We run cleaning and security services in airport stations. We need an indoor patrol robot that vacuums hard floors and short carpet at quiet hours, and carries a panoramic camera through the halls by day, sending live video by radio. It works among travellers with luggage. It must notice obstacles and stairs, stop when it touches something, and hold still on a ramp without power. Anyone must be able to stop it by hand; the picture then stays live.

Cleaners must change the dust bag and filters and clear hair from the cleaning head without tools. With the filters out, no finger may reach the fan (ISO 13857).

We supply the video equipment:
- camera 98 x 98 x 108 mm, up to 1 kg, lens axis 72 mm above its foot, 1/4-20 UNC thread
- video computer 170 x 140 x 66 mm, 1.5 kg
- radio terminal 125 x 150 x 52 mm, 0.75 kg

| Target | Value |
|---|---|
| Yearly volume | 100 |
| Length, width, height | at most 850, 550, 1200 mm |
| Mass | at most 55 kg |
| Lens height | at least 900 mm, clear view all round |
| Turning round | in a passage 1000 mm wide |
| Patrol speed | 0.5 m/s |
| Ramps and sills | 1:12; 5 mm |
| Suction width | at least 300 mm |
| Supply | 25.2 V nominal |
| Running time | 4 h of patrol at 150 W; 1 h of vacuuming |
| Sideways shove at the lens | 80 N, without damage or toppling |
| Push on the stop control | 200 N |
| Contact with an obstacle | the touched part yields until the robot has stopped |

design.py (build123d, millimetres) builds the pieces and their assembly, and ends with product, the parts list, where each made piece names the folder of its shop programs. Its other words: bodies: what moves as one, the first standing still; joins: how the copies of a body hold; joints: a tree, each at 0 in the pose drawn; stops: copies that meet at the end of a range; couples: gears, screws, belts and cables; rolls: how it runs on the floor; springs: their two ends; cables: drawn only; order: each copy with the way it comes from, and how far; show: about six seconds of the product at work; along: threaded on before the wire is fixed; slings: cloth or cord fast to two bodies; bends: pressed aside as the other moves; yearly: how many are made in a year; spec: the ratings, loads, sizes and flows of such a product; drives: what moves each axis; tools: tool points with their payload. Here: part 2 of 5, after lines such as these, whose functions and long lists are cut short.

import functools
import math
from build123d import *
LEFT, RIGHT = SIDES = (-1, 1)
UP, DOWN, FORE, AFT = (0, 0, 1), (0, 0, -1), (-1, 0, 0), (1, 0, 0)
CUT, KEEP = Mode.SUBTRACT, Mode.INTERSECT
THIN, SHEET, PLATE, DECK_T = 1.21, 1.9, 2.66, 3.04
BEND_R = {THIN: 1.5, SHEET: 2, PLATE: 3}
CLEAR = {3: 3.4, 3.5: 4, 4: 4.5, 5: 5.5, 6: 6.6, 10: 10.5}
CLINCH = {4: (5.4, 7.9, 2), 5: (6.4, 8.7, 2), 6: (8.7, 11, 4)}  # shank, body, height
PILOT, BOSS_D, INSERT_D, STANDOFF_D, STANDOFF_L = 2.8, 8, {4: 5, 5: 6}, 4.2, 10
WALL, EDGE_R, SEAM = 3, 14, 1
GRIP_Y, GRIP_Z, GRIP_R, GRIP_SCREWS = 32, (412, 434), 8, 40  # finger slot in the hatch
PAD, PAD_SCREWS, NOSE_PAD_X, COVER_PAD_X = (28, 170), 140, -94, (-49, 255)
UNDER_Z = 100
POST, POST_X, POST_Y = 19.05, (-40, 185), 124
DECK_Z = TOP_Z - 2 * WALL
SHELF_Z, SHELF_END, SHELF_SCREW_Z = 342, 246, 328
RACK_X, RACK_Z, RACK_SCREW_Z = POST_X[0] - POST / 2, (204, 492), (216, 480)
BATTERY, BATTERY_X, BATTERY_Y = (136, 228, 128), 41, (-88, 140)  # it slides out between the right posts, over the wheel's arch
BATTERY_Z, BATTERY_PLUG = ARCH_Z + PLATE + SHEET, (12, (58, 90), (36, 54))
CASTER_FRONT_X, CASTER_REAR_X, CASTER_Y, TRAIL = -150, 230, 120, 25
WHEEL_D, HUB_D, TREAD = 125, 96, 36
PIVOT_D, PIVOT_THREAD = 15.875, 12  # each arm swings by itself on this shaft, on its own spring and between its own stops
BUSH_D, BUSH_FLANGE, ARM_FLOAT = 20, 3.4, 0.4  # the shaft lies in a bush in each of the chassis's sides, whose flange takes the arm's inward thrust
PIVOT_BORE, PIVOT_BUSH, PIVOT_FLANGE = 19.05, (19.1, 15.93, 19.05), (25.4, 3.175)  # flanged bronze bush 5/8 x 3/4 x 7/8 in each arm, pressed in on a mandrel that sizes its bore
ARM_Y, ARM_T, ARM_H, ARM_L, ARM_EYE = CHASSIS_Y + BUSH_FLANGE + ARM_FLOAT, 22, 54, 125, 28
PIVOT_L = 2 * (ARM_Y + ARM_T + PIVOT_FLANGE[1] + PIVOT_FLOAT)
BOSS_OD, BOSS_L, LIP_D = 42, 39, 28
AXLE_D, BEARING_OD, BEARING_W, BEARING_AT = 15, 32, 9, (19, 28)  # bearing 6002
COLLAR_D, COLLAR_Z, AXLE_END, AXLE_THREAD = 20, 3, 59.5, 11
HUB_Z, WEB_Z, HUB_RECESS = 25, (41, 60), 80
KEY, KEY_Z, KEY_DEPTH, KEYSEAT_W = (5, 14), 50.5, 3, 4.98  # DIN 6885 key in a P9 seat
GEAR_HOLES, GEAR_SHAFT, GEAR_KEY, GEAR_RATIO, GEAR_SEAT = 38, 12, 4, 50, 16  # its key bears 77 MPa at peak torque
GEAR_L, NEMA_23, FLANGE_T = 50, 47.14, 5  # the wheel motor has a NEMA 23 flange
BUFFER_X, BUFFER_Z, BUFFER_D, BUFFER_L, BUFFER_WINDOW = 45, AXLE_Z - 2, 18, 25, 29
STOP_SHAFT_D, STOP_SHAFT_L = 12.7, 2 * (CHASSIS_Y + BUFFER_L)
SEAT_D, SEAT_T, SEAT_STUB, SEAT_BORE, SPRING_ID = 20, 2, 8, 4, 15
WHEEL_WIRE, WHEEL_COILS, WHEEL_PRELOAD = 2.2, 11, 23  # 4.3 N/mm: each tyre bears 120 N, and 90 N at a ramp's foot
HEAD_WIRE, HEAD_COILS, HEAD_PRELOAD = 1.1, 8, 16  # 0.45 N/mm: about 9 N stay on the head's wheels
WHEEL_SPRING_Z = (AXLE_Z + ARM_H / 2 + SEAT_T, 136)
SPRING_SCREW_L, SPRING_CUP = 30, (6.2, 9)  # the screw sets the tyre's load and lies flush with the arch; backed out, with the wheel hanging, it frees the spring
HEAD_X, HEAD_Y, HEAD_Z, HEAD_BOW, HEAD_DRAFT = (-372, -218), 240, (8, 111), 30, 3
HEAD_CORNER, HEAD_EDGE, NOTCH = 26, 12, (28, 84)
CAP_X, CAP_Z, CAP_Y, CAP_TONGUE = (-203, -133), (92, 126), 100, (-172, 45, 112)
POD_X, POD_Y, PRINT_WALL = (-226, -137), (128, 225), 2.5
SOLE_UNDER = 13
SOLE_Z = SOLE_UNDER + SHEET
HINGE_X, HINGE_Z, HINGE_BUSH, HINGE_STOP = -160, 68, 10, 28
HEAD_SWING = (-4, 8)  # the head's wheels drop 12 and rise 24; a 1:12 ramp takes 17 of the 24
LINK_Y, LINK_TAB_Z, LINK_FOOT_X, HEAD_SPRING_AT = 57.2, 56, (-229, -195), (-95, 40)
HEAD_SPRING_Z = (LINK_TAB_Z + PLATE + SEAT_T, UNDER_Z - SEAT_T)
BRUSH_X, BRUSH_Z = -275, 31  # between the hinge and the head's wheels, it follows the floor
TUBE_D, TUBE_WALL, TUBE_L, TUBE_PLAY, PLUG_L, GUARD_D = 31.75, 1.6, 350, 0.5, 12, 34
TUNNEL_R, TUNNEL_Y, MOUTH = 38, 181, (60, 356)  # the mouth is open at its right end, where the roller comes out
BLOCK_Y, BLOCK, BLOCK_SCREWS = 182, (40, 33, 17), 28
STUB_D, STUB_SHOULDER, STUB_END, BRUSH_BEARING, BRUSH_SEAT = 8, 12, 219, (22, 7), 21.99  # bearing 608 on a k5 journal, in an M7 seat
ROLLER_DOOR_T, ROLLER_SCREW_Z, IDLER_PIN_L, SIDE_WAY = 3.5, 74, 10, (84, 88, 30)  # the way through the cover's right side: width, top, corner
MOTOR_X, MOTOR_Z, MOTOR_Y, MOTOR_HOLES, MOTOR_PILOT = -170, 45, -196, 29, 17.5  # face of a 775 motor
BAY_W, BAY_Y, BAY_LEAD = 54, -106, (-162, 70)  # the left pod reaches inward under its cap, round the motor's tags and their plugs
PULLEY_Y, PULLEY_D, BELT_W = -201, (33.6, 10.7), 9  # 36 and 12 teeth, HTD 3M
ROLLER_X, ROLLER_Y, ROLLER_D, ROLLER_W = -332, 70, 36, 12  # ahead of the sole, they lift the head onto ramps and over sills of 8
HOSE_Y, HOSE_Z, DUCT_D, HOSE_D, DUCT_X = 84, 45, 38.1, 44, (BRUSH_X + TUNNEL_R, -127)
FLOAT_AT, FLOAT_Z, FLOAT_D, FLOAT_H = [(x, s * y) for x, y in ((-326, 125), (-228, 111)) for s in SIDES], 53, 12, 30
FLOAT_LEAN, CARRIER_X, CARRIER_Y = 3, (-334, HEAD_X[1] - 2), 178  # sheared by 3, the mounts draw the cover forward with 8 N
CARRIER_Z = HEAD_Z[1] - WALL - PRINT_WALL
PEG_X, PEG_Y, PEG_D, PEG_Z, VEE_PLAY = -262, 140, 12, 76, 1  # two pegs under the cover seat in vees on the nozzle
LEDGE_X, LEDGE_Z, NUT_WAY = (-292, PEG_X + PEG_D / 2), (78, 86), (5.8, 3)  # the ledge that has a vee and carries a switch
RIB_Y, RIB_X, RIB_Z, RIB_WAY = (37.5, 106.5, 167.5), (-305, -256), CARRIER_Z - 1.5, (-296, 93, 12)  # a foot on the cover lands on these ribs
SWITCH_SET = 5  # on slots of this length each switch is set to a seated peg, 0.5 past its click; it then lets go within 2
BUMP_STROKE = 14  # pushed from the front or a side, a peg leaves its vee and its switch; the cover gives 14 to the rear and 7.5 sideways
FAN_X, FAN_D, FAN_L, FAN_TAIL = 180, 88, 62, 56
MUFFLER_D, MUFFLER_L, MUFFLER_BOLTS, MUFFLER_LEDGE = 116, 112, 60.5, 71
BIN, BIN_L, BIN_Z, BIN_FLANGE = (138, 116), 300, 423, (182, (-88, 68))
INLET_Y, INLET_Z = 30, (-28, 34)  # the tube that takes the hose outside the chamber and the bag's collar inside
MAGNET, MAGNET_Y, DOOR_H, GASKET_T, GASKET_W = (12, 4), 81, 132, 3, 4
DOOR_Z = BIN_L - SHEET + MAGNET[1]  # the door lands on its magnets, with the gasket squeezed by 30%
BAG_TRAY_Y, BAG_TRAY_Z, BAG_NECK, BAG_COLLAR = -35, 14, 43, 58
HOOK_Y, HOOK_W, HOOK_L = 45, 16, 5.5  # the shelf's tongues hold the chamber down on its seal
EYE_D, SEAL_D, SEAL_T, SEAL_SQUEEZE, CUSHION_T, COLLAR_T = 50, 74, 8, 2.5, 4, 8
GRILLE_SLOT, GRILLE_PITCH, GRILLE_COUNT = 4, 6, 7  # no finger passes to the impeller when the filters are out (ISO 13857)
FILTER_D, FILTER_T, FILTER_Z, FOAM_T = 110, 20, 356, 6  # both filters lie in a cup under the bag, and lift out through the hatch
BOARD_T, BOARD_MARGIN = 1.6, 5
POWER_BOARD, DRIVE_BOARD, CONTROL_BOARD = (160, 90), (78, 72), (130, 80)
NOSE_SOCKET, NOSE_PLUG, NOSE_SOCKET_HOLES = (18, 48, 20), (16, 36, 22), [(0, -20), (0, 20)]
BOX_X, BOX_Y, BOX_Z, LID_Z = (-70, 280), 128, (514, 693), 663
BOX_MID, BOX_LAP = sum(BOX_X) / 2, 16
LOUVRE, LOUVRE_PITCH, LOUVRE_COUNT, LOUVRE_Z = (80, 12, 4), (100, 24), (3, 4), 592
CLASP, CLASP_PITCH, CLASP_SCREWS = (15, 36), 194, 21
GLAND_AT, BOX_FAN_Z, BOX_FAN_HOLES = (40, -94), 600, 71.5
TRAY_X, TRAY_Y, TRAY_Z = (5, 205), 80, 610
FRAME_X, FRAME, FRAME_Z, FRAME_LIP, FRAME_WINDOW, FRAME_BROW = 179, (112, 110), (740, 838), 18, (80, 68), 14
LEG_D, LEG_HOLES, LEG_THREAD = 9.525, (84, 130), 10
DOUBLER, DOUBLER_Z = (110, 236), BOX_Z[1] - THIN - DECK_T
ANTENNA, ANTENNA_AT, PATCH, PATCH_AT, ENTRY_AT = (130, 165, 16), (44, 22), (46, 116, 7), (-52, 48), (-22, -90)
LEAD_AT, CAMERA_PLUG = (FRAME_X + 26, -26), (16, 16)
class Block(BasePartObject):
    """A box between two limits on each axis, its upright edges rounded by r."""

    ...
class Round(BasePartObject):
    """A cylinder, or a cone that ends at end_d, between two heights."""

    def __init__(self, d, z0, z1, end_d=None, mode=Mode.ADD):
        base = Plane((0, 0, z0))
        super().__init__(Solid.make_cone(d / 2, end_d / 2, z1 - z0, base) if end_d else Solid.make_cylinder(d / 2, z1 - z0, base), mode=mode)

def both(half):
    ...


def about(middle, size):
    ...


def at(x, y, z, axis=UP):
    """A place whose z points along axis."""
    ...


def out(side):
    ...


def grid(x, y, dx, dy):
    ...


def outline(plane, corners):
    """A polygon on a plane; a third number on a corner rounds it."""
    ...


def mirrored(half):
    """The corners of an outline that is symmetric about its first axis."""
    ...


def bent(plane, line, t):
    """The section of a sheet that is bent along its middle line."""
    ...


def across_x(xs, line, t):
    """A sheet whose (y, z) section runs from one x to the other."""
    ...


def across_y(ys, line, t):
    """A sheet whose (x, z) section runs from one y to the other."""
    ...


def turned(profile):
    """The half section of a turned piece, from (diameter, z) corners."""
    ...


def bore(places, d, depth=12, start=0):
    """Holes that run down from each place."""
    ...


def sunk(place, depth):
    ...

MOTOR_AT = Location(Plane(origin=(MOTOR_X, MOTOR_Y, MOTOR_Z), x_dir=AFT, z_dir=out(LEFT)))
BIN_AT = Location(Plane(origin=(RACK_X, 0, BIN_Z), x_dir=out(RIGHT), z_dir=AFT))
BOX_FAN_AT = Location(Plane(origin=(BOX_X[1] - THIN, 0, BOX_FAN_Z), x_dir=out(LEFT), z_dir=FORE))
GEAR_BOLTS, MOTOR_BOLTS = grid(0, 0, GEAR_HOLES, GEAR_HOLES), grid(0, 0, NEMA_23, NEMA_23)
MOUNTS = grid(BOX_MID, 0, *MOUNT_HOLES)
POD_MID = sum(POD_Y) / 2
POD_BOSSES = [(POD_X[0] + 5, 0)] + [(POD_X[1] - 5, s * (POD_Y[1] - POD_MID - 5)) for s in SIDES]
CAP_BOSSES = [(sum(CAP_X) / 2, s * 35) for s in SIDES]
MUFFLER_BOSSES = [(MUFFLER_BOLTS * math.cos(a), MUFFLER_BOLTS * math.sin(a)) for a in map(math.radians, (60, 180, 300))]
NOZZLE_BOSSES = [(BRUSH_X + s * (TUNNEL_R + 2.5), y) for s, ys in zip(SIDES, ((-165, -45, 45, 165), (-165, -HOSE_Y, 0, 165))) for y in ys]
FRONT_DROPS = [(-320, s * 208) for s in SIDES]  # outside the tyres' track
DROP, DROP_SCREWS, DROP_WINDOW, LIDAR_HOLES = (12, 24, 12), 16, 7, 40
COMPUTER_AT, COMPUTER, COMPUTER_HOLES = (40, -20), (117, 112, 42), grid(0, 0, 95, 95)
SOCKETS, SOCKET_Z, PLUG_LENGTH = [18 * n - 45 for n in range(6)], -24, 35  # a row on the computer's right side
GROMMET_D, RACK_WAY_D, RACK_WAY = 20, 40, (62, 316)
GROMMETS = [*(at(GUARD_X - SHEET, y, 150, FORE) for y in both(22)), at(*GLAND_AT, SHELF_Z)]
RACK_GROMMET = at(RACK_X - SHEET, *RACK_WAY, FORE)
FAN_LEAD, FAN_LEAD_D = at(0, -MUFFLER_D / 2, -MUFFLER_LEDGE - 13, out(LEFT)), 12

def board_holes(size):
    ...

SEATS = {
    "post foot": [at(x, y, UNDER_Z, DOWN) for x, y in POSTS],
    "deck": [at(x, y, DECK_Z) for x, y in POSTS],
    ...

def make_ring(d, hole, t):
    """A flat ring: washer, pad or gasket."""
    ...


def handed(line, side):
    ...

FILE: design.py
def make_shelf():
    edge, mid = POST_Y - POST / 2 - SHEET / 2, SHELF_Z - SHEET / 2
    with BuildPart() as shelf:
        add(across_x((RACK_X + 0.5, SHELF_END), [(-edge, SHELF_Z - 26), (-edge, mid), (edge, mid), (edge, SHELF_Z - 26)], SHEET))
        for y in both(HOOK_Y):
            Block((SHELF_END - 10, SHELF_END + HOOK_L), about(y, HOOK_W), (SHELF_Z - SHEET, SHELF_Z), r=3)
        bore(SEATS["shelf"], CLINCH[5][0], depth=POST + 5)
        bore(SEATS["muffler"], CLEAR[3.5])
        bore(SEATS["computer"], CLEAR[3])
        bore(GROMMETS[2:], GROMMET_D)
        with BuildSketch(Plane.XY.offset(SHELF_Z)):  # grille over the fan's eye
            for y in (GRILLE_PITCH * (n - GRILLE_COUNT // 2) for n in range(GRILLE_COUNT)):
                with Locations((FAN_X, y)):
                    SlotOverall(round(2 * math.sqrt((EYE_D / 2 - 1) ** 2 - y**2)), GRILLE_SLOT)
        extrude(amount=-SHEET, mode=CUT)
    return shelf.part


def make_board_rack():
    with BuildPart() as rack:
        extrude(outline(Plane.YZ.offset(RACK_X), [(y, z, 4) for y, z in zip((-134, 134, 134, -134), (RACK_Z[0], RACK_Z[0], RACK_Z[1], RACK_Z[1]))]), SHEET, dir=FORE)
        bore(SEATS["rack"], CLEAR[5])
        bore(SEATS["bin"], CLEAR[4])
        bore(SEATS["board"], STANDOFF_D, depth=BOARD_T + STANDOFF_L)
        bore([at(RACK_X - SHEET, INLET_Y, BIN_Z, FORE)], HOSE_D + 4)
        bore([RACK_GROMMET], RACK_WAY_D)
        bore(SEATS["resistor"], CLINCH[4][0])
        bore(SEATS["nose socket"], CLEAR[3])
    return rack.part


def make_deck():
    with BuildPart() as deck:
        extrude(outline(Plane.XY.offset(DECK_Z), mirrored([(NOSE_PAD_X - PAD[0] / 2, 90, 6), (-62, 138, 6), (222, 138, 10), (270, 90, 10)])), DECK_T, dir=DOWN)
        bore(SEATS["deck"], CLEAR[5])
        bore(SEATS["cover"] + SEATS["nose top"], CLINCH[4][0])
        bore(SEATS["mount"], CLINCH[6][0])
        bore([at(*GLAND_AT, DECK_Z)], 32)
    return deck.part


def make_board(size):
    with BuildPart() as board:
        Block(about(0, size[0]), about(0, size[1]), (0, BOARD_T))
        bore([Pos(x, y, BOARD_T) for x, y in board_holes(size)], 3.2)
    return board.part


def make_power_board():
    return make_board(POWER_BOARD)


def make_drive_board():
    return make_board(DRIVE_BOARD)


def make_control_board():
    return make_board(CONTROL_BOARD)


# ---------------------------------------------------------------- Drive units

WHEEL_ARM_PLAN = mirrored([(-ARM_H / 2, ARM_H / 2, 8), (ARM_H / 2, ARM_H / 2, 20), (ARM_L + ARM_EYE / 2, ARM_EYE / 2, 10)])
JOURNAL = AXLE_D + 0.01  # k5 in the bearings
AXLE_PROFILE = [(AXLE_D - 1.03, AXLE_END), (AXLE_D - 0.03, AXLE_END - 0.5), (AXLE_D - 0.03, BOSS_L), (JOURNAL, BOSS_L - 1), (JOURNAL, BEARING_AT[0]), (COLLAR_D, BEARING_AT[0]), (COLLAR_D, COLLAR_Z)]
GEAR_BORE_Z, GEAR_KEYWAY_Z, GEAR_KEYWAY, HUB_KEYWAY = 18, 15.3, GEAR_SHAFT / 2 + 1.8, AXLE_D / 2 + 2.3
SEAT_DEPTH, COUNTERBORE = BEARING_AT[1] + BEARING_W, 10
SEAT_PROFILE = [(SPRING_ID - 1.4, SEAT_T + 6), (SPRING_ID - 0.4, SEAT_T + 5), (SPRING_ID - 0.4, SEAT_T), (SEAT_D, SEAT_T), (SEAT_D, 0), (SEAT_STUB + 0.09, 0), (SEAT_STUB + 0.09, -2.5)]
SPRING_CAP_PROFILE = [(SPRING_ID - 1.4, SPRING_CUP[1] + 3), (SPRING_ID - 0.4, SPRING_CUP[1] + 2), *SEAT_PROFILE[2:5]]
SPRING_CAP_BORE = 3
BUSH_PROFILE = [(BUSH_D - 0.95, 8), (BUSH_D + 0.05, 7.5), (BUSH_D + 0.05, 0), (27, 0), (27, -BUSH_FLANGE)]
BUSH_BORE = 16  # pressing it in closes it by 0.05
PIVOT_END = [(PIVOT_D - 2, PIVOT_L / 2), (PIVOT_D, PIVOT_L / 2 - 1)]


def make_turned(profile, hole=0):
    """A turned piece from its outside, about a plain bore."""
    with BuildPart() as piece:
        revolve(turned([(hole, profile[0][1]), *profile, (hole, profile[-1][1])]), Axis.Z)
    return piece.part


def make_wheel_arm():
    """Alike left and right: the spring's seat has a hole in both edges."""
    screws = [Pos(x, y, ARM_T) for x, y in GEAR_BOLTS]
    with BuildPart() as arm:
        extrude(outline(Plane.XY, WHEEL_ARM_PLAN), ARM_T, dir=UP)
        Round(BOSS_OD, 0, BOSS_L)
        Round(BEARING_OD, 0, SEAT_DEPTH, mode=CUT)  # H7 for 6002 bearings and the gearhead's pilot
        Round(BEARING_OD + 1, 0, 0.5, end_d=BEARING_OD, mode=CUT)
        Round(LIP_D, 0, BOSS_L, mode=CUT)
        with Locations((ARM_L, 0)):
            Round(PIVOT_BORE, 0, ARM_T, mode=CUT)  # H7 for the pivot bush, which goes in from outside
            Round(PIVOT_BORE + 1, 0, 0.5, end_d=PIVOT_BORE, mode=CUT)
            Round(PIVOT_BORE, ARM_T - 0.5, ARM_T, end_d=PIVOT_BORE + 1, mode=CUT)
        bore([Pos(BUFFER_X, 0, ARM_T)], BUFFER_WINDOW, depth=ARM_T)
        bore(screws, CLEAR[5], depth=ARM_T)
        bore(screws, COUNTERBORE, depth=ARM_T - GEAR_SEAT)
        bore([at(0, s * ARM_H / 2, ARM_T / 2, out(s)) for s in SIDES], SEAT_STUB, depth=4)
    return arm.part


def make_axle():
    with BuildPart() as axle:
        add(make_turned(AXLE_PROFILE))
        Round(GEAR_SHAFT, COLLAR_Z, GEAR_BORE_Z, mode=CUT)
        Block((0, GEAR_KEYWAY), about(0, GEAR_KEY), (COLLAR_Z, GEAR_KEYWAY_Z), mode=CUT)
        bore([Pos(0, 0, AXLE_END)], 6, depth=AXLE_THREAD)
        with BuildSketch(Plane.YZ.offset(AXLE_D / 2 - KEY_DEPTH)):
            with Locations((0, KEY_Z)):
                SlotOverall(KEY[1], KEYSEAT_W, rotation=90)
        extrude(amount=5, mode=CUT)
    return axle.part


def make_hub():
    end = HUB_Z + TREAD
    with BuildPart() as hub:
        Round(HUB_D, HUB_Z, end)
        Round(HUB_RECESS, HUB_Z, WEB_Z[0], mode=CUT)
        Round(HUB_RECESS, WEB_Z[1], end, mode=CUT)
        Round(AXLE_D, HUB_Z, end, mode=CUT)  # 15 H7 with a DIN 6885 keyway
        Round(AXLE_D + 1, WEB_Z[0], WEB_Z[0] + 0.5, end_d=AXLE_D, mode=CUT)
        Block((0, HUB_KEYWAY), about(0, KEY[0]), WEB_Z, mode=CUT)
    return hub.part


def make_tyre():
    with BuildPart() as tyre:
        Round(WHEEL_D, HUB_Z, HUB_Z + TREAD)
        fillet(tyre.edges().filter_by(GeomType.CIRCLE), 4)
        Round(HUB_D, HUB_Z, HUB_Z + TREAD, mode=CUT)
    return tyre.part


SLEEVE = (BEARING_OD - 0.1, 27, BEARING_AT[0] - 2.1)  # 0.1 short of the gearhead's pilot, so that its flange seats
SPACER = (COLLAR_D, AXLE_D + 0.1, WEB_Z[0] - SEAT_DEPTH)


def make_bearing_sleeve():
    return make_ring(*SLEEVE)


def make_hub_spacer():
    return make_ring(*SPACER)


def make_arm_bush():
    return make_turned(BUSH_PROFILE, BUSH_BORE)


def make_spring_seat():
    return make_turned(SEAT_PROFILE, SEAT_BORE)


def make_spring_cap():
    """The tip of the spring's screw turns in it."""
    with BuildPart() as cap:
        add(make_turned(SPRING_CAP_PROFILE, SPRING_CAP_BORE))
        bore([at(0, 0, 0, DOWN)], *SPRING_CUP)
    return cap.part


def make_pivot_shaft():
    """Both arms turn freely on it, so it carries no torque; its two end screws are tightened against each other."""
    with BuildPart() as shaft:
        add(make_turned(PIVOT_END + [(d, -z) for d, z in reversed(PIVOT_END)]))
        bore([at(0, 0, PIVOT_L / 2), at(0, 0, -PIVOT_L / 2, DOWN)], 6, depth=PIVOT_THREAD)
    return shaft.part


def make_stop_shaft():
    """Runs through both sides of the chassis; the arms stop on the rubber sleeves at its ends."""
    with BuildPart() as shaft:
        Round(STOP_SHAFT_D, *about(0, STOP_SHAFT_L))
    return shaft.part


def make_wheel_spring():
    return make_ring(SPRING_ID + 2 * WHEEL_WIRE, SPRING_ID, WHEEL_SPRING_Z[1] - WHEEL_SPRING_Z[0])


def make_head_spring():
    return make_ring(SPRING_ID + 2 * HEAD_WIRE, SPRING_ID, HEAD_SPRING_Z[1] - HEAD_SPRING_Z[0])


# ---------------------------------------------------------------- Head


BOW_R = (HEAD_Y**2 + HEAD_BOW**2) / (2 * HEAD_BOW)


@functools.cache
def head_body(inset):
    """The head cover as a solid, inset from its skin: a bowed front, drafted sides and a rounded top edge. It runs on below and behind."""
    foot, rear = -10, HEAD_X[1] + 2 * HEAD_CORNER
    shrink = inset + (foot - HEAD_Z[0]) * math.tan(math.radians(HEAD_DRAFT))
    with BuildPart() as body:
        with BuildSketch(Plane.XY.offset(foot)) as plan:
            with Locations((HEAD_X[0] + BOW_R, 0)):
                Circle(BOW_R - shrink)
            with Locations((rear - shrink, 0)):
                Rectangle(2 * HEAD_Y, 2 * (HEAD_Y - shrink), align=(Align.MAX, Align.CENTER), mode=KEEP)
            fillet(plan.vertices(), HEAD_CORNER - shrink)
        extrude(amount=HEAD_Z[1] - inset - foot, taper=HEAD_DRAFT)
        fillet(body.edges().group_by(Axis.Z)[-1], HEAD_EDGE - inset)
    return body.part


NOTCH_R = (NOTCH[0] ** 2 + NOTCH[1] ** 2) / (2 * NOTCH[0])
NOTCH_X = HEAD_X[1] - NOTCH[0] + NOTCH_R


def make_head_cover():
    (x0, x1), (top, r) = about(BRUSH_X, SIDE_WAY[0]), SIDE_WAY[1:]
    with BuildPart() as cover:
        add(head_body(0))
        add(head_body(WALL), mode=CUT)
        Block(HEAD_X, both(HEAD_Y), HEAD_Z, mode=KEEP)
        bore([Pos(NOTCH_X, 0, HEAD_Z[1])], 2 * NOTCH_R)
        extrude(outline(Plane.XZ.offset(-HEAD_Y), [(x0, 0), (x1, 0), (x1, top, r), (x0, top, r)]), HEAD_EDGE + WALL, dir=out(LEFT), mode=CUT)
    return cover.part


FLOAT_TOPS = [at(x, y, FLOAT_Z + FLOAT_H, DOWN) for x, y in FLOAT_AT]


def make_cover_carrier():
    """Bonded under the head cover, with two tabs against its notch. The rubber mounts screw into its bosses, and its pegs seat on the nozzle"""
    top = CARRIER_Z + PRINT_WALL
    with BuildPart() as carrier:
        Block(CARRIER_X, both(CARRIER_Y), (CARRIER_Z, top), r=8)
        bore([Pos(NOTCH_X, 0, top)], 2 * NOTCH_R)
        for s in SIDES:
            with Locations(Pos(NOTCH_X, 0) * Rot(0, 0, 180 + s * 25)):
                Block((NOTCH_R - 2, NOTCH_R + 2), both(4), (CARRIER_Z, top))
                Block((NOTCH_R - 2, NOTCH_R - 0.1), both(4), (top, top + 2))
            with Locations((PEG_X, s * PEG_Y)):
                Round(PEG_D, PEG_Z + 1, CARRIER_Z)
                Round(PEG_D - 2, PEG_Z, PEG_Z + 1, end_d=PEG_D)
        with Locations(*FLOAT_AT):
            Round(FLOAT_D + 2, FLOAT_Z + FLOAT_H, CARRIER_Z)
        bore(FLOAT_TOPS, INSERT_D[4], depth=11)
    return carrier.part


def make_pod(bay=False):
    """The pod on the right; the one on the left has a bay too."""
    half = POD_Y[1] - POD_MID
    with BuildPart() as pod:
        for inset, mode in ((0, Mode.ADD), (PRINT_WALL, CUT)):
            zs = (SOLE_Z, CAP_Z[0] - inset)
            Block((POD_X[0] + inset, POD_X[1] - inset), both(half - inset), zs, r=5 - inset, mode=mode)
            if bay:
                Block(about(MOTOR_X, BAY_W - 2 * inset), (0, POD_MID + BAY_Y - inset), zs, r=5 - inset, mode=mode)
        with Locations(*POD_BOSSES):
            Round(BOSS_D + 1, SOLE_Z, SOLE_Z + 16)
        bore([at(x, y, SOLE_Z, DOWN) for x, y in POD_BOSSES], PILOT, depth=13)
        bore([Pos(x, y, CAP_Z[0]) for x, y in CAP_BOSSES], CLEAR[3.5])
        if bay:
            bore([at(BAY_LEAD[0], POD_MID + BAY_Y, BAY_LEAD[1], out(RIGHT))], 12, depth=PRINT_WALL)
            Block((POD_X[0], POD_X[0] + 5), (-44, -27), (SOLE_Z, 64), mode=CUT)  # way for the belt
    return pod.part

def make_motor_pod():
    """Houses the brush motor."""
    return make_pod(bay=True)


def make_cap(side):
    (x0, x1), (z0, z1), (tongue_x, tongue_y, tongue_z) = CAP_X, CAP_Z, CAP_TONGUE

    def body(inset):
        plan = [(x0 + inset, POD_Y[1] - inset, 6 - inset), (x1 - inset, POD_Y[1] - inset, 6 - inset), (x1 - inset, tongue_y + inset, 6 - inset),
                (tongue_x + inset, tongue_y + inset, 6 - inset), (tongue_x + inset, CAP_Y + inset, 3 + inset), (x0 + inset, CAP_Y + inset, 6 - inset)]
        solid = Solid.extrude(outline(Plane.XY.offset(z0), plan).face(), (0, 0, z1 - z0 - inset))
        return solid.fillet(4 - inset, solid.edges().group_by(Axis.Z)[-1])

    with BuildPart() as cap:
        add(body(0))
        add(body(PRINT_WALL), mode=CUT)
        Block(CAP_X, (0, CAP_Y - 5), (z0, tongue_z), mode=CUT)
        bosses = [at(x, POD_MID + y, z0, DOWN) for x, y in CAP_BOSSES]
        with Locations(*bosses):
            Round(BOSS_D, z0 - z1 + 1, 0)
        bore(bosses, PILOT, depth=13)
        if side == LEFT:
            mirror(about=Plane.XZ, mode=Mode.REPLACE)
    return cap.part


def bump_stop(y):
    """Where the inside of the cover's front stands, level with the sole, at the end of its stroke."""
    inset = WALL + (SOLE_Z - HEAD_Z[0]) * math.tan(math.radians(HEAD_DRAFT))
    return HEAD_X[0] + BOW_R - math.sqrt((BOW_R - inset) ** 2 - y**2) + BUMP_STROKE, y


def make_sole():
    """Carries the whole head, and its front edge stops the cover"""
    plan = [bump_stop(36), bump_stop(135), (*bump_stop(POD_Y[1]), 6), (POD_X[1], POD_Y[1], 5), (POD_X[1], POD_Y[0], 5), (LINK_FOOT_X[1], POD_Y[0], 8), (LINK_FOOT_X[1], 32, 3), (-216, 20, 8)]
    with BuildPart() as sole:
        extrude(outline(Plane.XY.offset(SOLE_UNDER), mirrored(plan)), SHEET, dir=UP)
        Block((LINK_FOOT_X[1] - 10, MOTOR_X + BAY_W / 2), (-POD_MID, BAY_Y), (SOLE_UNDER, SOLE_Z), r=5)
        Block(about(BRUSH_X, MOUTH[0]), (-MOUTH[1] / 2, HEAD_Y), HEAD_Z, r=5, mode=CUT)
        Block(about(BRUSH_X, PULLEY_D[0] + 2), (-HEAD_Y, PULLEY_Y - 3), HEAD_Z, r=2, mode=CUT)
        for s in SIDES:
            Block((HEAD_X[0], ROLLER_X + ROLLER_D / 2 + 1), about(s * ROLLER_Y, ROLLER_W + 20), HEAD_Z, r=2, mode=CUT)
        bore(SEATS["link"] + SEATS["block"] + SEATS["nozzle"], CLEAR[4])
        bore(SEATS["pod"], CLEAR[3.5])
        bore(SEATS["front drop"], CLEAR[3])
        bore([Pos(x - FLOAT_LEAN, y, SOLE_Z) for x, y in FLOAT_AT], 11)  # the key reaches the cover's screws through these
        bore([Pos(x, y, SOLE_Z) for x, y in FRONT_DROPS], DROP_WINDOW)
        with BuildSketch(Plane.XY.offset(SOLE_UNDER)):  # slots that tension the belt
            with Locations(*[(p.position.X, p.position.Y) for p in SEATS["motor bracket"]]):
                SlotCenterToCenter(5, CLEAR[4])
            with Locations(*[(MOTOR_X + dx, MOTOR_Y + 47) for dx in (-12, 0, 12)]):  # air for the motor
                SlotOverall(32, 6, rotation=90)
        extrude(amount=SHEET, mode=CUT)
    return sole.part


LUG_T = 5.5
LUG_Y = [s * (ROLLER_Y + k * (ROLLER_W / 2 + 0.5 + LUG_T / 2)) for s in SIDES for k in SIDES]


def tunnel(r, ys):
    """An arch over the brush's axis, between two limits along it."""
    with BuildSketch(Plane.XZ.offset(-ys[0])) as section:
        with Locations((BRUSH_X, BRUSH_Z)):
            Circle(r)
            Rectangle(2 * r, BRUSH_Z, align=(Align.CENTER, Align.MAX))
    return Solid.extrude(section.sketch.face(), (0, ys[1] - ys[0], 0))


def vee(side):
    """The seat of a peg, open to the rear. The left one locates the cover sideways too; on the right the peg stands on the floor between the flanks."""
    play = VEE_PLAY if side == RIGHT else 0
    flank_at = [(x, x + PEG_D / math.sqrt(2) + play) for x in (play - VEE_PLAY - PEG_D / 2, PEG_D / 2)]
    return Pos(PEG_X, side * PEG_Y) * outline(Plane.XY.offset(LEDGE_Z[0]), mirrored(flank_at))


def make_nozzle():
    """The tunnel round the brush, open at its right end, with its outlet and the lugs for all that it carries"""
    outlet, axle = at(BRUSH_X, HOSE_Y, HOSE_Z, AFT), ROLLER_D / 2
    lug = [(ROLLER_X - 7, axle - 6.5, 5), (ROLLER_X + 6, axle - 6.5), (ROLLER_X + 11, SOLE_Z), (BRUSH_X, SOLE_Z), (BRUSH_X, 45), (BRUSH_X - TUNNEL_R, 45), (ROLLER_X - 7, axle + 6.5, 5)]
    rib = [(BRUSH_X - TUNNEL_R, SOLE_Z), (BRUSH_X + TUNNEL_R, SOLE_Z), (BRUSH_X + TUNNEL_R, FLOAT_Z), (RIB_X[1], RIB_Z, 4), (RIB_X[0], RIB_Z, 4), (BRUSH_X - TUNNEL_R, FLOAT_Z)]
    with BuildPart() as nozzle:
        add(tunnel(TUNNEL_R, both(TUNNEL_Y)))
        Block(HEAD_X, both(HEAD_Y), (-TUNNEL_R, SOLE_Z), mode=CUT)
        with Locations(outlet):
            Round(HOSE_D, 0, TUNNEL_R + 18)
        with Locations(*NOZZLE_BOSSES):
            Round(2 * INSERT_D[4], SOLE_Z, SOLE_Z + 16)
        with Locations(sunk(SEATS["roller door"][0], ROLLER_DOOR_T)):
            Round(2 * INSERT_D[5] + 1, -16, 0)
        for x, y, _ in (place.position for place in SEATS["float"]):
            Block((BRUSH_X, x + math.copysign(8, x - BRUSH_X)), about(y, 16), (FLOAT_Z - 3, FLOAT_Z), r=3)
            for k in SIDES:
                Block((BRUSH_X, x), about(y + k * 7, 2), (FLOAT_Z - 14, FLOAT_Z - 1))
        for s in SIDES:
            for y in RIB_Y:
                extrude(outline(Plane.XZ.offset(-s * y), rib), WALL / 2, both=True)
                bore([at(RIB_WAY[0], s * (y + WALL / 2), RIB_WAY[1], out(s))], RIB_WAY[2], depth=WALL)
            Block(LEDGE_X, (s * RIB_Y[1], s * RIB_Y[2]), LEDGE_Z)
            extrude(vee(s), LEDGE_Z[1] - LEDGE_Z[0], dir=UP, mode=CUT)
        for x, y, _ in (place.position for place in SEATS["switch"]):  # slots for the switches' screws, over channels that keep their nuts from turning
            Block(about(x, SWITCH_SET + CLEAR[3]), about(y, CLEAR[3]), LEDGE_Z, r=1.5, mode=CUT)
            Block((LEDGE_X[0], x + SWITCH_SET + 1), about(y, NUT_WAY[0]), (LEDGE_Z[0], LEDGE_Z[1] - NUT_WAY[1]), mode=CUT)
        for y in LUG_Y:
            extrude(outline(Plane.XZ.offset(-y), lug), LUG_T / 2, both=True)
        add(tunnel(TUNNEL_R - WALL, (WALL - TUNNEL_Y, TUNNEL_Y)), mode=CUT)
        add(tunnel(STUB_SHOULDER / 2 + 1, both(TUNNEL_Y)), mode=CUT)
        with Locations(outlet):
            Round(DUCT_D - 2 * TUBE_WALL, 0, 60, mode=CUT)
            Round(DUCT_D + 0.3, TUNNEL_R, 60, mode=CUT)
        bore([at(ROLLER_X, y + LUG_T / 2, axle, out(RIGHT)) for y in LUG_Y], 5.2, depth=LUG_T)
        bore(SEATS["nozzle"], INSERT_D[4], depth=SHEET + 8)
        bore(SEATS["roller door"], INSERT_D[5], depth=ROLLER_DOOR_T + 13)
        bore(SEATS["float"], CLEAR[4], depth=3)
    return nozzle.part


def make_roller_door():
    """Closes the tunnel and carries the roller's idle end; one thumb screw frees it, and the roller draws out sideways"""
    face, spigot = TUNNEL_Y + ROLLER_DOOR_T, TUNNEL_R - WALL - 0.3
    with BuildPart() as door:
        add(tunnel(spigot, (TUNNEL_Y - 4, TUNNEL_Y)))
        add(tunnel(spigot - PRINT_WALL, (TUNNEL_Y - 4, TUNNEL_Y)), mode=CUT)
        chamfer(door.faces().sort_by(Axis.Y)[0].edges(), 0.8)
        add(tunnel(TUNNEL_R, (TUNNEL_Y, face)))
        with Locations(*SEATS["roller door"]):
            Round(18, -ROLLER_DOOR_T, 0)
        Block(about(BRUSH_X, 40), (TUNNEL_Y, face + 20), about(BRUSH_Z + 16, 4), r=3)  # grip
        with Locations(*SEATS["idler"]):
            Round(STUB_SHOULDER, -IDLER_PIN_L, -BRUSH_BEARING[1] - 0.3)
        Block(HEAD_X, both(HEAD_Y), (-TUNNEL_R, SOLE_Z + 0.3), mode=CUT)
        Block(about(BRUSH_X, MOUTH[0] - 0.6), (MOUTH[1] / 2 + TUBE_PLAY, face), (SOLE_UNDER, SOLE_Z + 0.3))  # its foot fills the mouth's open end, and carries a lip
        bore(SEATS["idler"], STUB_D + 0.2, depth=IDLER_PIN_L)
        bore(SEATS["idler"], 6.2, depth=IDLER_PIN_L + ROLLER_DOOR_T)
        bore(SEATS["roller door"], CLEAR[5], depth=ROLLER_DOOR_T)
    return door.part


def make_duct():
    return make_ring(DUCT_D, DUCT_D - 2 * TUBE_WALL, DUCT_X[1] - DUCT_X[0])


def make_head_link(side):
    """Hangs the head on the chassis; a spring bears on its tail, and a slot ends its travel."""
    web, foot_x, tab_x = LINK_Y + PLATE / 2, LINK_FOOT_X, about(HEAD_SPRING_AT[0], 24)
    low, high = SOLE_Z + PLATE + BEND_R[PLATE], HINGE_Z + 14
    shape = [(foot_x[0], low), (foot_x[1], low), (foot_x[1], HINGE_Z - 14, 10), (tab_x[0] - 10, HINGE_Z - 14),
             (tab_x[0] - 4, LINK_TAB_Z + PLATE + BEND_R[PLATE]), (tab_x[1], LINK_TAB_Z + PLATE + BEND_R[PLATE]), (tab_x[1], high, 5), (HINGE_X - HINGE_STOP - 22, high, 15), (foot_x[0], low + 22, 10)]
    middle, half_swing = sum(HEAD_SWING) / 2, math.radians(HEAD_SWING[1] - HEAD_SWING[0]) / 2
    with BuildPart() as link:
        extrude(outline(Plane.XZ.offset(-LINK_Y), shape), PLATE, dir=out(RIGHT))
        add(across_x(foot_x, [(32, SOLE_Z + PLATE / 2), (web, SOLE_Z + PLATE / 2), (web, low + 3)], PLATE))
        add(across_x(tab_x, [(HEAD_SPRING_AT[1] - 12, LINK_TAB_Z + PLATE / 2), (web, LINK_TAB_Z + PLATE / 2), (web, HINGE_Z)], PLATE))
        bore(SEATS["hinge"][2:3], HINGE_BUSH)
        bore(SEATS["link"][2:], CLINCH[4][0])
        bore([Pos(*HEAD_SPRING_AT, LINK_TAB_Z + PLATE)], SEAT_STUB)
        with BuildSketch(Plane.XZ.offset(-web)):
            with Locations(Pos(HINGE_X, HINGE_Z) * Rot(0, 0, middle) * Pos(-HINGE_STOP * math.cos(half_swing), 0)):
                SlotOverall(8 + 2 * HINGE_STOP * math.sin(half_swing), 8.4, rotation=90)
        extrude(amount=PLATE, both=True, mode=CUT)
        if side == LEFT:
            mirror(about=Plane.XZ, mode=Mode.REPLACE)
    return link.part


def make_motor_bracket():
    web = MOTOR_Y - SHEET / 2
    with BuildPart() as bracket:
        add(across_x(about(MOTOR_X, 44), [(MOTOR_Y + 28, SOLE_Z + SHEET / 2), (web, SOLE_Z + SHEET / 2), (web, MOTOR_Z + 22)], SHEET))
        bore(SEATS["motor bracket"], CLINCH[4][0])
        bore(SEATS["brush motor"], CLEAR[4])
        bore([MOTOR_AT * Pos(0, 0, SHEET)], MOTOR_PILOT + 0.3)
    return bracket.part


BLOCK_FOOT = SOLE_Z - BRUSH_Z
BLOCK_PLAN = [(-BLOCK[0] / 2, BLOCK_FOOT), (BLOCK[0] / 2, BLOCK_FOOT), (BLOCK[0] / 2, BLOCK_FOOT + BLOCK[1], 10), (-BLOCK[0] / 2, BLOCK_FOOT + BLOCK[1], 10)]
BLOCK_LIP, BLOCK_SEAT = 18, 2 * BRUSH_BEARING[1]  # two bearings hold the driven stub while the roller is out


def make_bearing_block():
    with BuildPart() as block:
        extrude(outline(Plane.XY, BLOCK_PLAN), BLOCK[2], dir=UP)
        Round(BRUSH_SEAT, 0, BLOCK_SEAT, mode=CUT)
        Round(BRUSH_SEAT + 1, 0, 0.5, end_d=BRUSH_SEAT, mode=CUT)
        Round(BLOCK_LIP, 0, BLOCK[2], mode=CUT)
        bore([at(x, BLOCK_FOOT, BLOCK[2] / 2, out(LEFT)) for x in about(0, BLOCK_SCREWS)], 4, depth=10)
    return block.part


TUBE_ID = TUBE_D - 2 * TUBE_WALL
STUB_SEAT, STUB_TIP, PIN_D = BLOCK_Y - TUBE_L / 2, STUB_END - TUBE_L / 2, 4
PLUG_PROFILE = [(GUARD_D, 0), (TUBE_ID - 0.3, 0), (TUBE_ID - 0.3, 1.5 - PLUG_L), (TUBE_ID - 3.3, -PLUG_L)]
STUB_JOURNAL = STUB_D + 0.004  # k5 in the bearings
STUB_PROFILE = [(STUB_D - 1.02, STUB_TIP), (STUB_D - 0.02, STUB_TIP - 0.5), (STUB_D - 0.02, STUB_SEAT + BLOCK_SEAT + 2), (STUB_JOURNAL, STUB_SEAT + BLOCK_SEAT + 1), (STUB_JOURNAL, STUB_SEAT),
                (STUB_SHOULDER, STUB_SEAT), (STUB_SHOULDER, 2), (GUARD_D, 2), *PLUG_PROFILE]
IDLER_FACE = TUNNEL_Y - IDLER_PIN_L + BRUSH_BEARING[1] - TUBE_L / 2 - TUBE_PLAY
IDLER_SEAT = [(BRUSH_SEAT + 1, IDLER_FACE), (BRUSH_SEAT, IDLER_FACE - 0.5), (BRUSH_SEAT, IDLER_FACE - BRUSH_BEARING[1]), (BLOCK_LIP, IDLER_FACE - BRUSH_BEARING[1]), (BLOCK_LIP, -PLUG_L)]
PIN_L, PIN_SLOT, PIN_SLOT_AT = 32, 4.763, TUBE_L / 2 - PLUG_L / 2 - 0.5
DIMPLE_AT, DIMPLE = at(0, STUB_D / 2, -PULLEY_Y + 3 - TUBE_L / 2, out(RIGHT)), (3.2, 1)  # the pulley's set screw seats in it


def make_roller_tube():
    """With its bristles it is the wearing part; either end slips over the stub, whose pin drives it by the notches."""
    with BuildPart() as tube:
        Round(TUBE_D, *about(0, TUBE_L))
        Round(TUBE_ID, *about(0, TUBE_L), mode=CUT)
        with BuildSketch(Plane.YZ):
            with Locations(*[(0, s * (PIN_SLOT_AT + PLUG_L / 2)) for s in SIDES]):
                SlotCenterToCenter(PLUG_L, PIN_SLOT, rotation=90)
        extrude(amount=TUBE_D, both=True, mode=CUT)
    return tube.part


def make_roller_stub():
    """Plug, thread guard and journal in one."""
    with BuildPart() as stub:
        add(make_turned(STUB_PROFILE))
        bore([at(TUBE_D / 2, 0, -PLUG_L / 2, AFT)], PIN_D, depth=TUBE_D)
        bore([DIMPLE_AT], *DIMPLE)
    return stub.part


def make_idler_plug():
    """Plug and thread guard; its bearing runs on a shoulder screw in the roller's door."""
    with BuildPart() as plug:
        revolve(turned([(GUARD_D, IDLER_FACE), *PLUG_PROFILE, *IDLER_SEAT[::-1]]), Axis.Z)
    return plug.part


ROLLER_PROFILE = [(ROLLER_D - 2, ROLLER_W), (ROLLER_D, ROLLER_W - 1), (ROLLER_D, 1), (ROLLER_D - 2, 0)]
ROLLER_BORE = 5.1


def make_head_wheel():
    return make_turned(ROLLER_PROFILE, ROLLER_BORE)


# ---------------------------------------------------------------- Suction system

BIN_IN = (BIN[0] - 2 * SHEET, BIN[1] - 2 * SHEET)
CUP_Z, CUP_D, CUP_SEAT = (SHELF_Z + SEAL_T - SEAL_SQUEEZE, FILTER_Z + FILTER_T + FOAM_T), FILTER_D + 2 * PRINT_WALL, BIN_Z - BIN[1] / 2


def make_dust_chamber():
    """Floor and sides of a welded box that lies on the shelf, open to the rear; z runs along it, and y is up."""
    side, floor = (BIN[0] - SHEET) / 2, (SHEET - BIN[1]) / 2
    with BuildPart() as chamber:
        extrude(bent(Plane.XY.offset(SHEET), [(-side, BIN_IN[1] / 2), (-side, floor), (side, floor), (side, BIN_IN[1] / 2)], SHEET), BIN_L - 2 * SHEET, dir=UP)
        bore([BIN_AT.inverse() * Pos(FAN_X, 0, CUP_SEAT + SHEET)], CUP_D + 0.4)
    return chamber.part


def make_chamber_roof():
    with BuildPart() as roof:
        Block(about(0, BIN[0]), about(0, BIN_L - 2 * SHEET), (0, SHEET))
    return roof.part


def make_chamber_front():
    with BuildPart() as front:
        Block(about(0, BIN[0]), about(0, BIN[1]), (0, SHEET), r=1)
        bore([Pos(INLET_Y, 0, SHEET)], DUCT_D + 0.2)
        bore([BIN_AT.inverse() * place for place in SEATS["bin"]], CLINCH[4][0])
    return front.part


def make_chamber_flange():
    with BuildPart() as flange:
        Block(about(0, BIN_FLANGE[0]), BIN_FLANGE[1], (0, SHEET), r=8)
        Block(about(0, BIN_IN[0]), about(0, BIN_IN[1]), (0, SHEET), r=BEND_R[SHEET], mode=CUT)
        for x in both(HOOK_Y):
            Block(about(x, HOOK_W + 1), (SHELF_Z - SHEET - BIN_Z, SHELF_Z + 0.7 - BIN_Z), (0, SHEET), r=0.5, mode=CUT)
        bore([Pos(x, 0, SHEET) for x in both(MAGNET_Y)], MAGNET[0] + 0.2)
    return flange.part


def make_chamber_inlet():
    return make_ring(DUCT_D, DUCT_D - 2 * TUBE_WALL, INLET_Z[1] - INLET_Z[0])


def make_filter_cup():
    """Bonded in the chamber's floor; it holds both filters, and stands on the seal over the fan's eye."""
    with BuildPart() as cup:
        Round(CUP_D, *CUP_Z)
        chamfer(cup.edges().group_by(Axis.Z)[0], SEAL_SQUEEZE)
        Round(CUP_D + 10, CUP_SEAT - PRINT_WALL, CUP_SEAT)
        Round(FILTER_D, FILTER_Z, CUP_Z[1], mode=CUT)
        Round(FILTER_D - 10, CUP_Z[0] + PRINT_WALL, FILTER_Z, mode=CUT)
        Round(EYE_D, *CUP_Z, mode=CUT)
    return cup.part


def make_bag_tray():
    """Slides on its runners, over the filters; the bag lies on its slots, with its collar in the front wall."""
    floor, runner, foot, fold = BAG_TRAY_Y + SHEET / 2, BIN_IN[0] / 2 - BEND_R[SHEET] - SHEET / 2, -BIN_IN[1] / 2, BEND_R[SHEET] + SHEET / 2
    front, rear = BAG_TRAY_Z + SHEET / 2, DOOR_Z - SHEET / 2
    with BuildPart() as tray:
        add(across_x(both(runner - fold - 0.2), [(BIN_IN[1] / 2 - 0.5, front), (floor, front), (floor, rear), (10, rear)], SHEET))
        extrude(bent(Plane.XY.offset(front + 12), [(-runner, foot), (-runner, floor), (runner, floor), (runner, foot)], SHEET), rear - front - 24, dir=UP)
        with BuildSketch(Plane.XY.offset(front)):
            with Locations((INLET_Y, BIN[1] / 2)):
                SlotCenterToCenter(BIN[1], BAG_NECK + 0.4, rotation=90)
        extrude(amount=SHEET, both=True, mode=CUT)
        with BuildSketch(Plane.XZ.offset(-floor)):
            with Locations((0, (front + rear) / 2)):
                with GridLocations(21, 128, 5, 2):
                    SlotOverall(118, 14, rotation=90)
        extrude(amount=SHEET, both=True, mode=CUT)
        bore([BIN_AT.inverse() * place for place in SEATS["door"]], CLEAR[4], depth=SHEET)
    return tray.part


def make_door():
    with BuildPart() as door:
        Block(about(0, BIN_FLANGE[0]), about(0, DOOR_H), (0, SHEET), r=8)
        bore([Pos(x, 0, SHEET) for x in about(0, GRIP_SCREWS)], CLEAR[4])
    return door.part


def make_door_gasket():
    with BuildPart() as gasket:
        for edge, mode in ((GASKET_W + 1, Mode.ADD), (1, CUT)):
            Block(about(0, BIN_IN[0] + 2 * edge), about(0, BIN_IN[1] + 2 * edge), (0, GASKET_T), r=BEND_R[SHEET] + edge, mode=mode)
    return gasket.part


def make_foam_filter():
    with BuildPart() as foam:
        Round(FILTER_D + 1, 0, FOAM_T)
    return foam.part


MUFFLER_ID = MUFFLER_D - 2 * WALL


def make_muffler():
    """Hangs under the shelf: the fan stands on its ledge, and blows out through the slots in its floor."""
    with BuildPart() as muffler:
        Round(MUFFLER_D, -MUFFLER_L, 0)
        with Locations(*MUFFLER_BOSSES):
            Round(BOSS_D + 1, -20, 0)
        Round(MUFFLER_ID, -MUFFLER_LEDGE, 0, mode=CUT)
        Round(FAN_TAIL + 8, WALL - MUFFLER_L, 0, mode=CUT)
        Round(MUFFLER_ID, WALL - MUFFLER_L, -MUFFLER_LEDGE - WALL, mode=CUT)
        with BuildSketch(Plane.XY.offset(-MUFFLER_L)):
            with PolarLocations(42, 18):
                SlotOverall(20, 7)
        extrude(amount=WALL, mode=CUT)
        bore([at(x, y, 0) for x, y in MUFFLER_BOSSES], PILOT, depth=13)
        bore([FAN_LEAD], FAN_LEAD_D)
    return muffler.part


def make_air_seal():
    return make_ring(SEAL_D, EYE_D, SEAL_T)


def make_fan_cushion():
    return make_ring(MUFFLER_ID - 0.2, FAN_TAIL + 8, CUSHION_T)


def make_fan_collar():
    return make_ring(MUFFLER_ID + 0.6, FAN_D - 0.6, COLLAR_T)


# ---------------------------------------------------------------- Box and camera frame

BOX_FOLD = BEND_R[THIN] + THIN
WALL_Z = (BOX_Z[0] + 3, LID_Z)
LOUVRES = [(i * LOUVRE_PITCH[0] - (LOUVRE_COUNT[0] - 1) * LOUVRE_PITCH[0] / 2, LOUVRE_Z + (j - (LOUVRE_COUNT[1] - 1) / 2) * LOUVRE_PITCH[1]) for i in range(LOUVRE_COUNT[0]) for j in range(LOUVRE_COUNT[1])]
WALL_HOLES = [(x, LID_Z - CLASP_SCREWS / 2) for x in about(0, CLASP_PITCH)]
WALL_LINE = [(s * (BOX_X[1] - BOX_MID - 1.5 * THIN), z) for s, z in ((LEFT, -BOX_LAP), (LEFT, -THIN / 2), (RIGHT, -THIN / 2), (RIGHT, -BOX_LAP))]


def make_box_tub():
    """Floor, front and rear of the box."""
    (x0, x1), floor = (BOX_X[0] + THIN / 2, BOX_X[1] - THIN / 2), BOX_Z[0] + THIN / 2
    lip = BOX_Y - 1.5 * THIN
    with BuildPart() as tub:
        add(across_y(both(BOX_Y - THIN - BOX_FOLD), [(x0, LID_Z), (x0, floor), (x1, floor), (x1, LID_Z)], THIN))
        add(across_x((x0 + 8, x1 - 8), [(-lip, floor + BOX_LAP), (-lip, floor), (lip, floor), (lip, floor + BOX_LAP)], THIN))
        bore([Pos(x, y, floor + 1) for x, y in MOUNTS], CLEAR[6])
        bore(SEATS["tray"] + SEATS["video"] + SEATS["box fan"], CLEAR[4])
        bore(SEATS["front clasp low"], CLINCH[4][0])
        bore([Pos(*GLAND_AT, floor + 1)], 20.3)  # M20 gland
        with BuildSketch(Plane(BOX_FAN_AT)):  # grille for an 80 mm fan
            for k in range(-4, 5):
                with Locations((0, 8 * k)):
                    SlotOverall(round(2 * math.sqrt(38**2 - (8 * k) ** 2)), 5)
        extrude(amount=-THIN, mode=CUT)
    return tub.part


def louvre():
    """A hood that is cut free along its lower edge."""
    l, w, h = LOUVRE
    return Solid.make_loft([Wire.make_polygon([(-l / 2, -w / 2, 0), (l / 2, -w / 2, 0), (l / 2 - h, -w / 2, h), (h - l / 2, -w / 2, h)]), Wire.make_polygon([(-l / 2, w / 2, 0), (l / 2, w / 2, 0), (l / 2 - 0.01, w / 2, 0.01), (0.01 - l / 2, w / 2, 0.01)])], True)


def make_box_wall(louvred=True):
    """Its outer face is z = 0, and y is the height above the floor."""
    with BuildPart() as wall:
        add(across_y(WALL_Z, WALL_LINE, THIN))
        if louvred:
            with Locations(*LOUVRES):
                add(louvre())
                with Locations((0, 0, -THIN)):
                    add(louvre(), mode=CUT)
        bore([Pos(x, y) for x, y in WALL_HOLES], CLINCH[4][0])
    return wall.part


def make_box_lid():
    top, (x0, x1), edge = BOX_Z[1] - THIN / 2, (BOX_X[0] + THIN / 2, BOX_X[1] - THIN / 2), BOX_Y - THIN / 2
    with BuildPart() as lid:
        add(across_y(both(BOX_Y - BOX_FOLD), [(x0, LID_Z), (x0, top), (x1, top), (x1, LID_Z)], THIN))
        add(across_x((BOX_X[0] + BOX_FOLD + 0.3, BOX_X[1] - BOX_FOLD - 0.3), [(-edge, LID_Z), (-edge, top), (edge, top), (edge, LID_Z)], THIN))
        bore(SEATS["clasp top"] + SEATS["front clasp top"], CLINCH[4][0])
        bore(SEATS["leg foot"], CLEAR[4])
        bore([Pos(x, y, BOX_Z[1]) for x, y in (ENTRY_AT, ANTENNA_AT, PATCH_AT)], 12.2)
    return lid.part


def make_lid_doubler():
    """Stiffens the lid under the camera's legs"""
    with BuildPart() as plate:
        Block(about(0, DOUBLER[0]), about(0, DOUBLER[1]), (0, DECK_T), r=6)
        bore([Pos(x, y, DECK_T) for x, y in grid(0, 0, *LEG_HOLES)], CLEAR[4])
    return plate.part


def make_clasp():
    with BuildPart() as clasp:
        Block(about(0, CLASP[0]), about(0, CLASP[1]), (0, THIN), r=3)
        bore([Pos(0, y, THIN) for y in about(0, CLASP_SCREWS)], CLEAR[4])
    return clasp.part


def make_box_tray():
    """Bridges the video computer, and carries the radio terminal and the converter"""
    (x0, x1), foot, top = TRAY_X, BOX_Z[0] + THIN + SHEET / 2, TRAY_Z - SHEET / 2
    with BuildPart() as tray:
        add(across_y(both(TRAY_Y), [(x0 - 20, foot), (x0, foot), (x0, top), (x1, top), (x1, foot), (x1 + 20, foot)], SHEET))
        bore(SEATS["tray"], CLINCH[4][0])
        bore(SEATS["terminal"] + SEATS["converter"], CLEAR[4])
    return tray.part


def make_camera_frame():
    leg, foot, top = FRAME[1] / 2 - SHEET / 2, FRAME_Z[0] + SHEET / 2, FRAME_Z[1] - SHEET / 2
    half = [(FRAME[1] / 2 + FRAME_LIP, foot), (leg, foot), (leg, top)]
    (x0, x1), low, fold = about(FRAME_X, FRAME[0] - SHEET), FRAME_Z[1] - FRAME_BROW, BEND_R[SHEET] + SHEET / 2
    with BuildPart() as frame:
        add(across_x(about(FRAME_X, FRAME[0]), half + handed(half[::-1], LEFT), SHEET))
        for x in about(FRAME_X, FRAME[0]):  # a brow is turned down at each end, between two reliefs
            Block(about(x, 4 * fold), both(leg - fold - 1), (top - SHEET, FRAME_Z[1]), mode=CUT)
        add(across_y(both(leg - fold - 3), [(x0, low), (x0, top), (x1, top), (x1, low)], SHEET))
        with BuildSketch(Plane.XZ):
            with Locations((FRAME_X, sum(FRAME_Z) / 2)):
                RectangleRounded(*FRAME_WINDOW, 3)
        extrude(amount=FRAME[1], both=True, mode=CUT)
        bore(SEATS["leg top"], CLEAR[4])
        bore(SEATS["camera"], 6.8)  # for a 1/4-20 UNC tripod screw
        bore([Pos(*LEAD_AT, FRAME_Z[1])], CAMERA_PLUG[0] + 1)
    return frame.part


LEG_PROFILE = [(LEG_D, FRAME_Z[0] - BOX_Z[1]), (LEG_D, 0)]


def make_frame_leg():
    with BuildPart() as leg:
        add(make_turned(LEG_PROFILE))
        bore([at(0, 0, 0, DOWN), Pos(0, 0, LEG_PROFILE[0][1])], 4, depth=LEG_THREAD)
    return leg.part


# ---------------------------------------------------------------- Bought units, drawn to their outside sizes


def make_box_unit(size, r, holes=(), d=3, depth=8):
    """A cased unit that stands on z = 0, with tapped holes in its foot."""
    with BuildPart() as unit:
        Block(about(0, size[0]), about(0, size[1]), (0, size[2]), r=r)
        if holes:
            bore([at(x, y, 0, DOWN) for x, y in holes], d, depth=depth)
    return unit.part


def make_drop_sensor():
    """It looks out of its foot."""
    with BuildPart() as sensor:
        add(make_box_unit(DROP, 1, DROP_HOLES, depth=6))
        bore([at(0, 0, 0, DOWN)], DROP_WINDOW - 1, depth=1)
    return sensor.part


def make_depth_camera():
    """Its lens and its lamp lie within the nose's slot."""
    with BuildPart() as camera:
        add(make_box_unit((20, 60, 27), 9, DEPTH_HOLES, depth=6))
        bore([Pos(0, y, 27) for y in both(8)], 7, depth=1)
    return camera.part


def make_computer():
    """Hangs from z = 0, with a plug in each of its sockets."""
    with BuildPart() as computer:
        Block(about(0, COMPUTER[0]), about(0, COMPUTER[1]), (-COMPUTER[2], 0), r=5)
        for x in SOCKETS:
            Block(about(x, 14), (0, COMPUTER[1] / 2 + PLUG_LENGTH), about(SOCKET_Z, 9), r=2)
        bore([Pos(x, y) for x, y in COMPUTER_HOLES], 3, depth=8)
    return computer.part


def make_gearhead():
    with BuildPart() as case:
        Block(both(25), both(25), (-10, 0), r=5)
        Round(52, -GEAR_L, -10)
        Block(both(28.5), both(28.5), (-GEAR_L, 8 - GEAR_L), r=4)
        Round(BEARING_OD - 0.03, 0, 2)
        Round(42, 3 - GEAR_L, -6, mode=CUT)
        Round(38.1, -GEAR_L, -6, mode=CUT)
        Round(GEAR_SHAFT + 0.1, -6, 2, mode=CUT)
        bore([Pos(x, y) for x, y in GEAR_BOLTS], 5, depth=10)
        bore([at(x, y, -GEAR_L, DOWN) for x, y in MOTOR_BOLTS], 4, depth=8)
    return case.part

def make_gearhead_output():
    with BuildPart() as output:
        Round(41.9, 16 - GEAR_L, -6.1)
        Round(GEAR_SHAFT - 0.01, -6.1, GEAR_BORE_Z - 1.5)
        Block((0, GEAR_SHAFT / 2 + 1.5), about(0, GEAR_KEY - 0.03), (COLLAR_Z + 0.5, GEAR_KEYWAY_Z - 0.3))
    return output.part


def make_sun_pinion():
    return make_ring(12, 6, 12.5)


def make_wheel_motor():
    with BuildPart() as stator:
        Round(56, -95, -GEAR_L)
        chamfer(stator.edges().group_by(Axis.Z)[0], 2)
        Block(both(28.5), both(28.5), (-GEAR_L - FLANGE_T, -GEAR_L), r=4)
        Round(38.05, -GEAR_L, 1.6 - GEAR_L)
        Round(29, -89, -56, mode=CUT)
        Round(6.1, -95, 2 - GEAR_L, mode=CUT)
        bore([Pos(x, y, -GEAR_L) for x, y in MOTOR_BOLTS], CLEAR[4])
    return stator.part


def make_wheel_rotor():
    with BuildPart() as rotor:
        Round(28, -88.9, -56.1)
        Round(6, -128, 15 - GEAR_L)
    return rotor.part


def make_wheel_brake():
    with BuildPart() as brake:
        Round(50, -119, -95)
        Round(6.1, -119, -95, mode=CUT)
    return brake.part


def make_wheel_encoder():
    with BuildPart() as encoder:
        Round(36, -131, -119)
        Round(6.1, -129, -119, mode=CUT)
    return encoder.part


def make_key():
    with BuildPart() as key:
        with BuildSketch(Plane.YZ.offset(AXLE_D / 2 - KEY_DEPTH)):
            with Locations((0, KEY_Z)):
                SlotOverall(KEY[1], KEY[0], rotation=90)
        extrude(amount=KEY[0])
    return key.part


def make_pivot_bush():
    (d, hole, length), (flange, t) = PIVOT_BUSH, PIVOT_FLANGE
    with BuildPart() as bush:
        add(make_turned([(flange, t), (flange, 0), (d, 0), (d, 0.4 - length), (d - 0.8, -length)], hole))
        Round(hole + 0.8, -length, 0.4 - length, end_d=hole, mode=CUT)
    return bush.part


def make_buffer():
    return make_ring(BUFFER_D, STOP_SHAFT_D - 0.7, BUFFER_L)


def make_caster_mount(size):
    with BuildPart() as mount:
        Round(44, -4, 0)
        Round(38, -size[2], -4)
        Round(10, -size[2] - 5, 16)
        Round(16, -size[2] - 7, -size[2] - 4.2)
    return mount.part


def make_caster_fork(size):
    wheel, tread, depth = size
    axle, crown = wheel / 2 - UNDER_Z, -depth - 0.1
    leg = [(-15, crown - 2), (15, crown - 2), (TRAIL + 9, axle - 8, 6), (TRAIL - 9, axle - 8, 6)]
    with BuildPart() as fork:
        Round(44, crown - 4, crown)
        Round(10.1, crown - 4, crown, mode=CUT)
        for s in SIDES:
            extrude(outline(Plane.XZ.offset(s * (tread / 2 + 0.5)), leg), 2.5, dir=out(-s))
        with Locations(at(TRAIL, 0, axle, out(RIGHT))):
            Round(8, *both(tread / 2 + 4))
    return fork.part


def make_caster_wheel(size):
    with BuildPart() as wheel:
        Round(size[0], *about(0, size[1]))
        fillet(wheel.edges().filter_by(GeomType.CIRCLE), 4)
        Round(8.1, *about(0, size[1]), mode=CUT)
    return wheel.part


def make_battery():
    with BuildPart() as battery:
        Block(about(0, BATTERY[0]), about(0, BATTERY[1]), (0, BATTERY[2]), r=8)
        fillet(battery.edges().group_by(Axis.Z)[0] + battery.edges().group_by(Axis.Z)[-1], 3)
        Block((0, BATTERY[0] / 2 + BATTERY_PLUG[0]), *BATTERY_PLUG[1:], r=2)  # keyed plug
        for ys, zs in (((0, 8), (70, 95)), ((8, 28), (70, 112))):  # grip
            Block(both(45), [BATTERY[1] / 2 - y for y in ys], zs, mode=CUT)
    return battery.part


def make_panel_part(d, bezel, proud, length):
    """A switch, socket or sensor that goes through a round hole, its bezel on z = 0."""
    with BuildPart() as part:
        Round(bezel, 0, proud)
        chamfer(part.edges().group_by(Axis.Z)[-1], proud / 3)
        Round(d, -length, 0)
    return part.part


def make_skirt_socket():
    with BuildPart() as socket:
        add(make_panel_part(16, 20, 3, 18))
        Round(12, 3, 12)
    return socket.part


SKIRT_PLUG = (19, 24)  # its cord leaves so far behind the plate, and so far below the socket


def make_skirt_plug():
    with BuildPart() as plug:
        Round(15, 3, SKIRT_PLUG[0] + 6)
        with Locations(at(0, 0, SKIRT_PLUG[0], AFT)):
            Round(10, 0, SKIRT_PLUG[1])
        Round(12, 3, 12.5, mode=CUT)
    return plug.part


def make_nose_socket():
    with BuildPart() as socket:
        add(make_box_unit(NOSE_SOCKET, 2, NOSE_SOCKET_HOLES, depth=6))
        Block(about(0, NOSE_PLUG[0] - 4), about(0, NOSE_PLUG[1] - 4), (NOSE_SOCKET[2] / 2, NOSE_SOCKET[2]), r=1, mode=CUT)
    return socket.part


def make_nose_plug():
    with BuildPart() as plug:
        add(make_box_unit(NOSE_PLUG, 2))
        Block(about(0, NOSE_PLUG[0] - 4), about(0, NOSE_PLUG[1] - 4), (0.5 - NOSE_SOCKET[2] / 2, 0), r=1)
    return plug.part
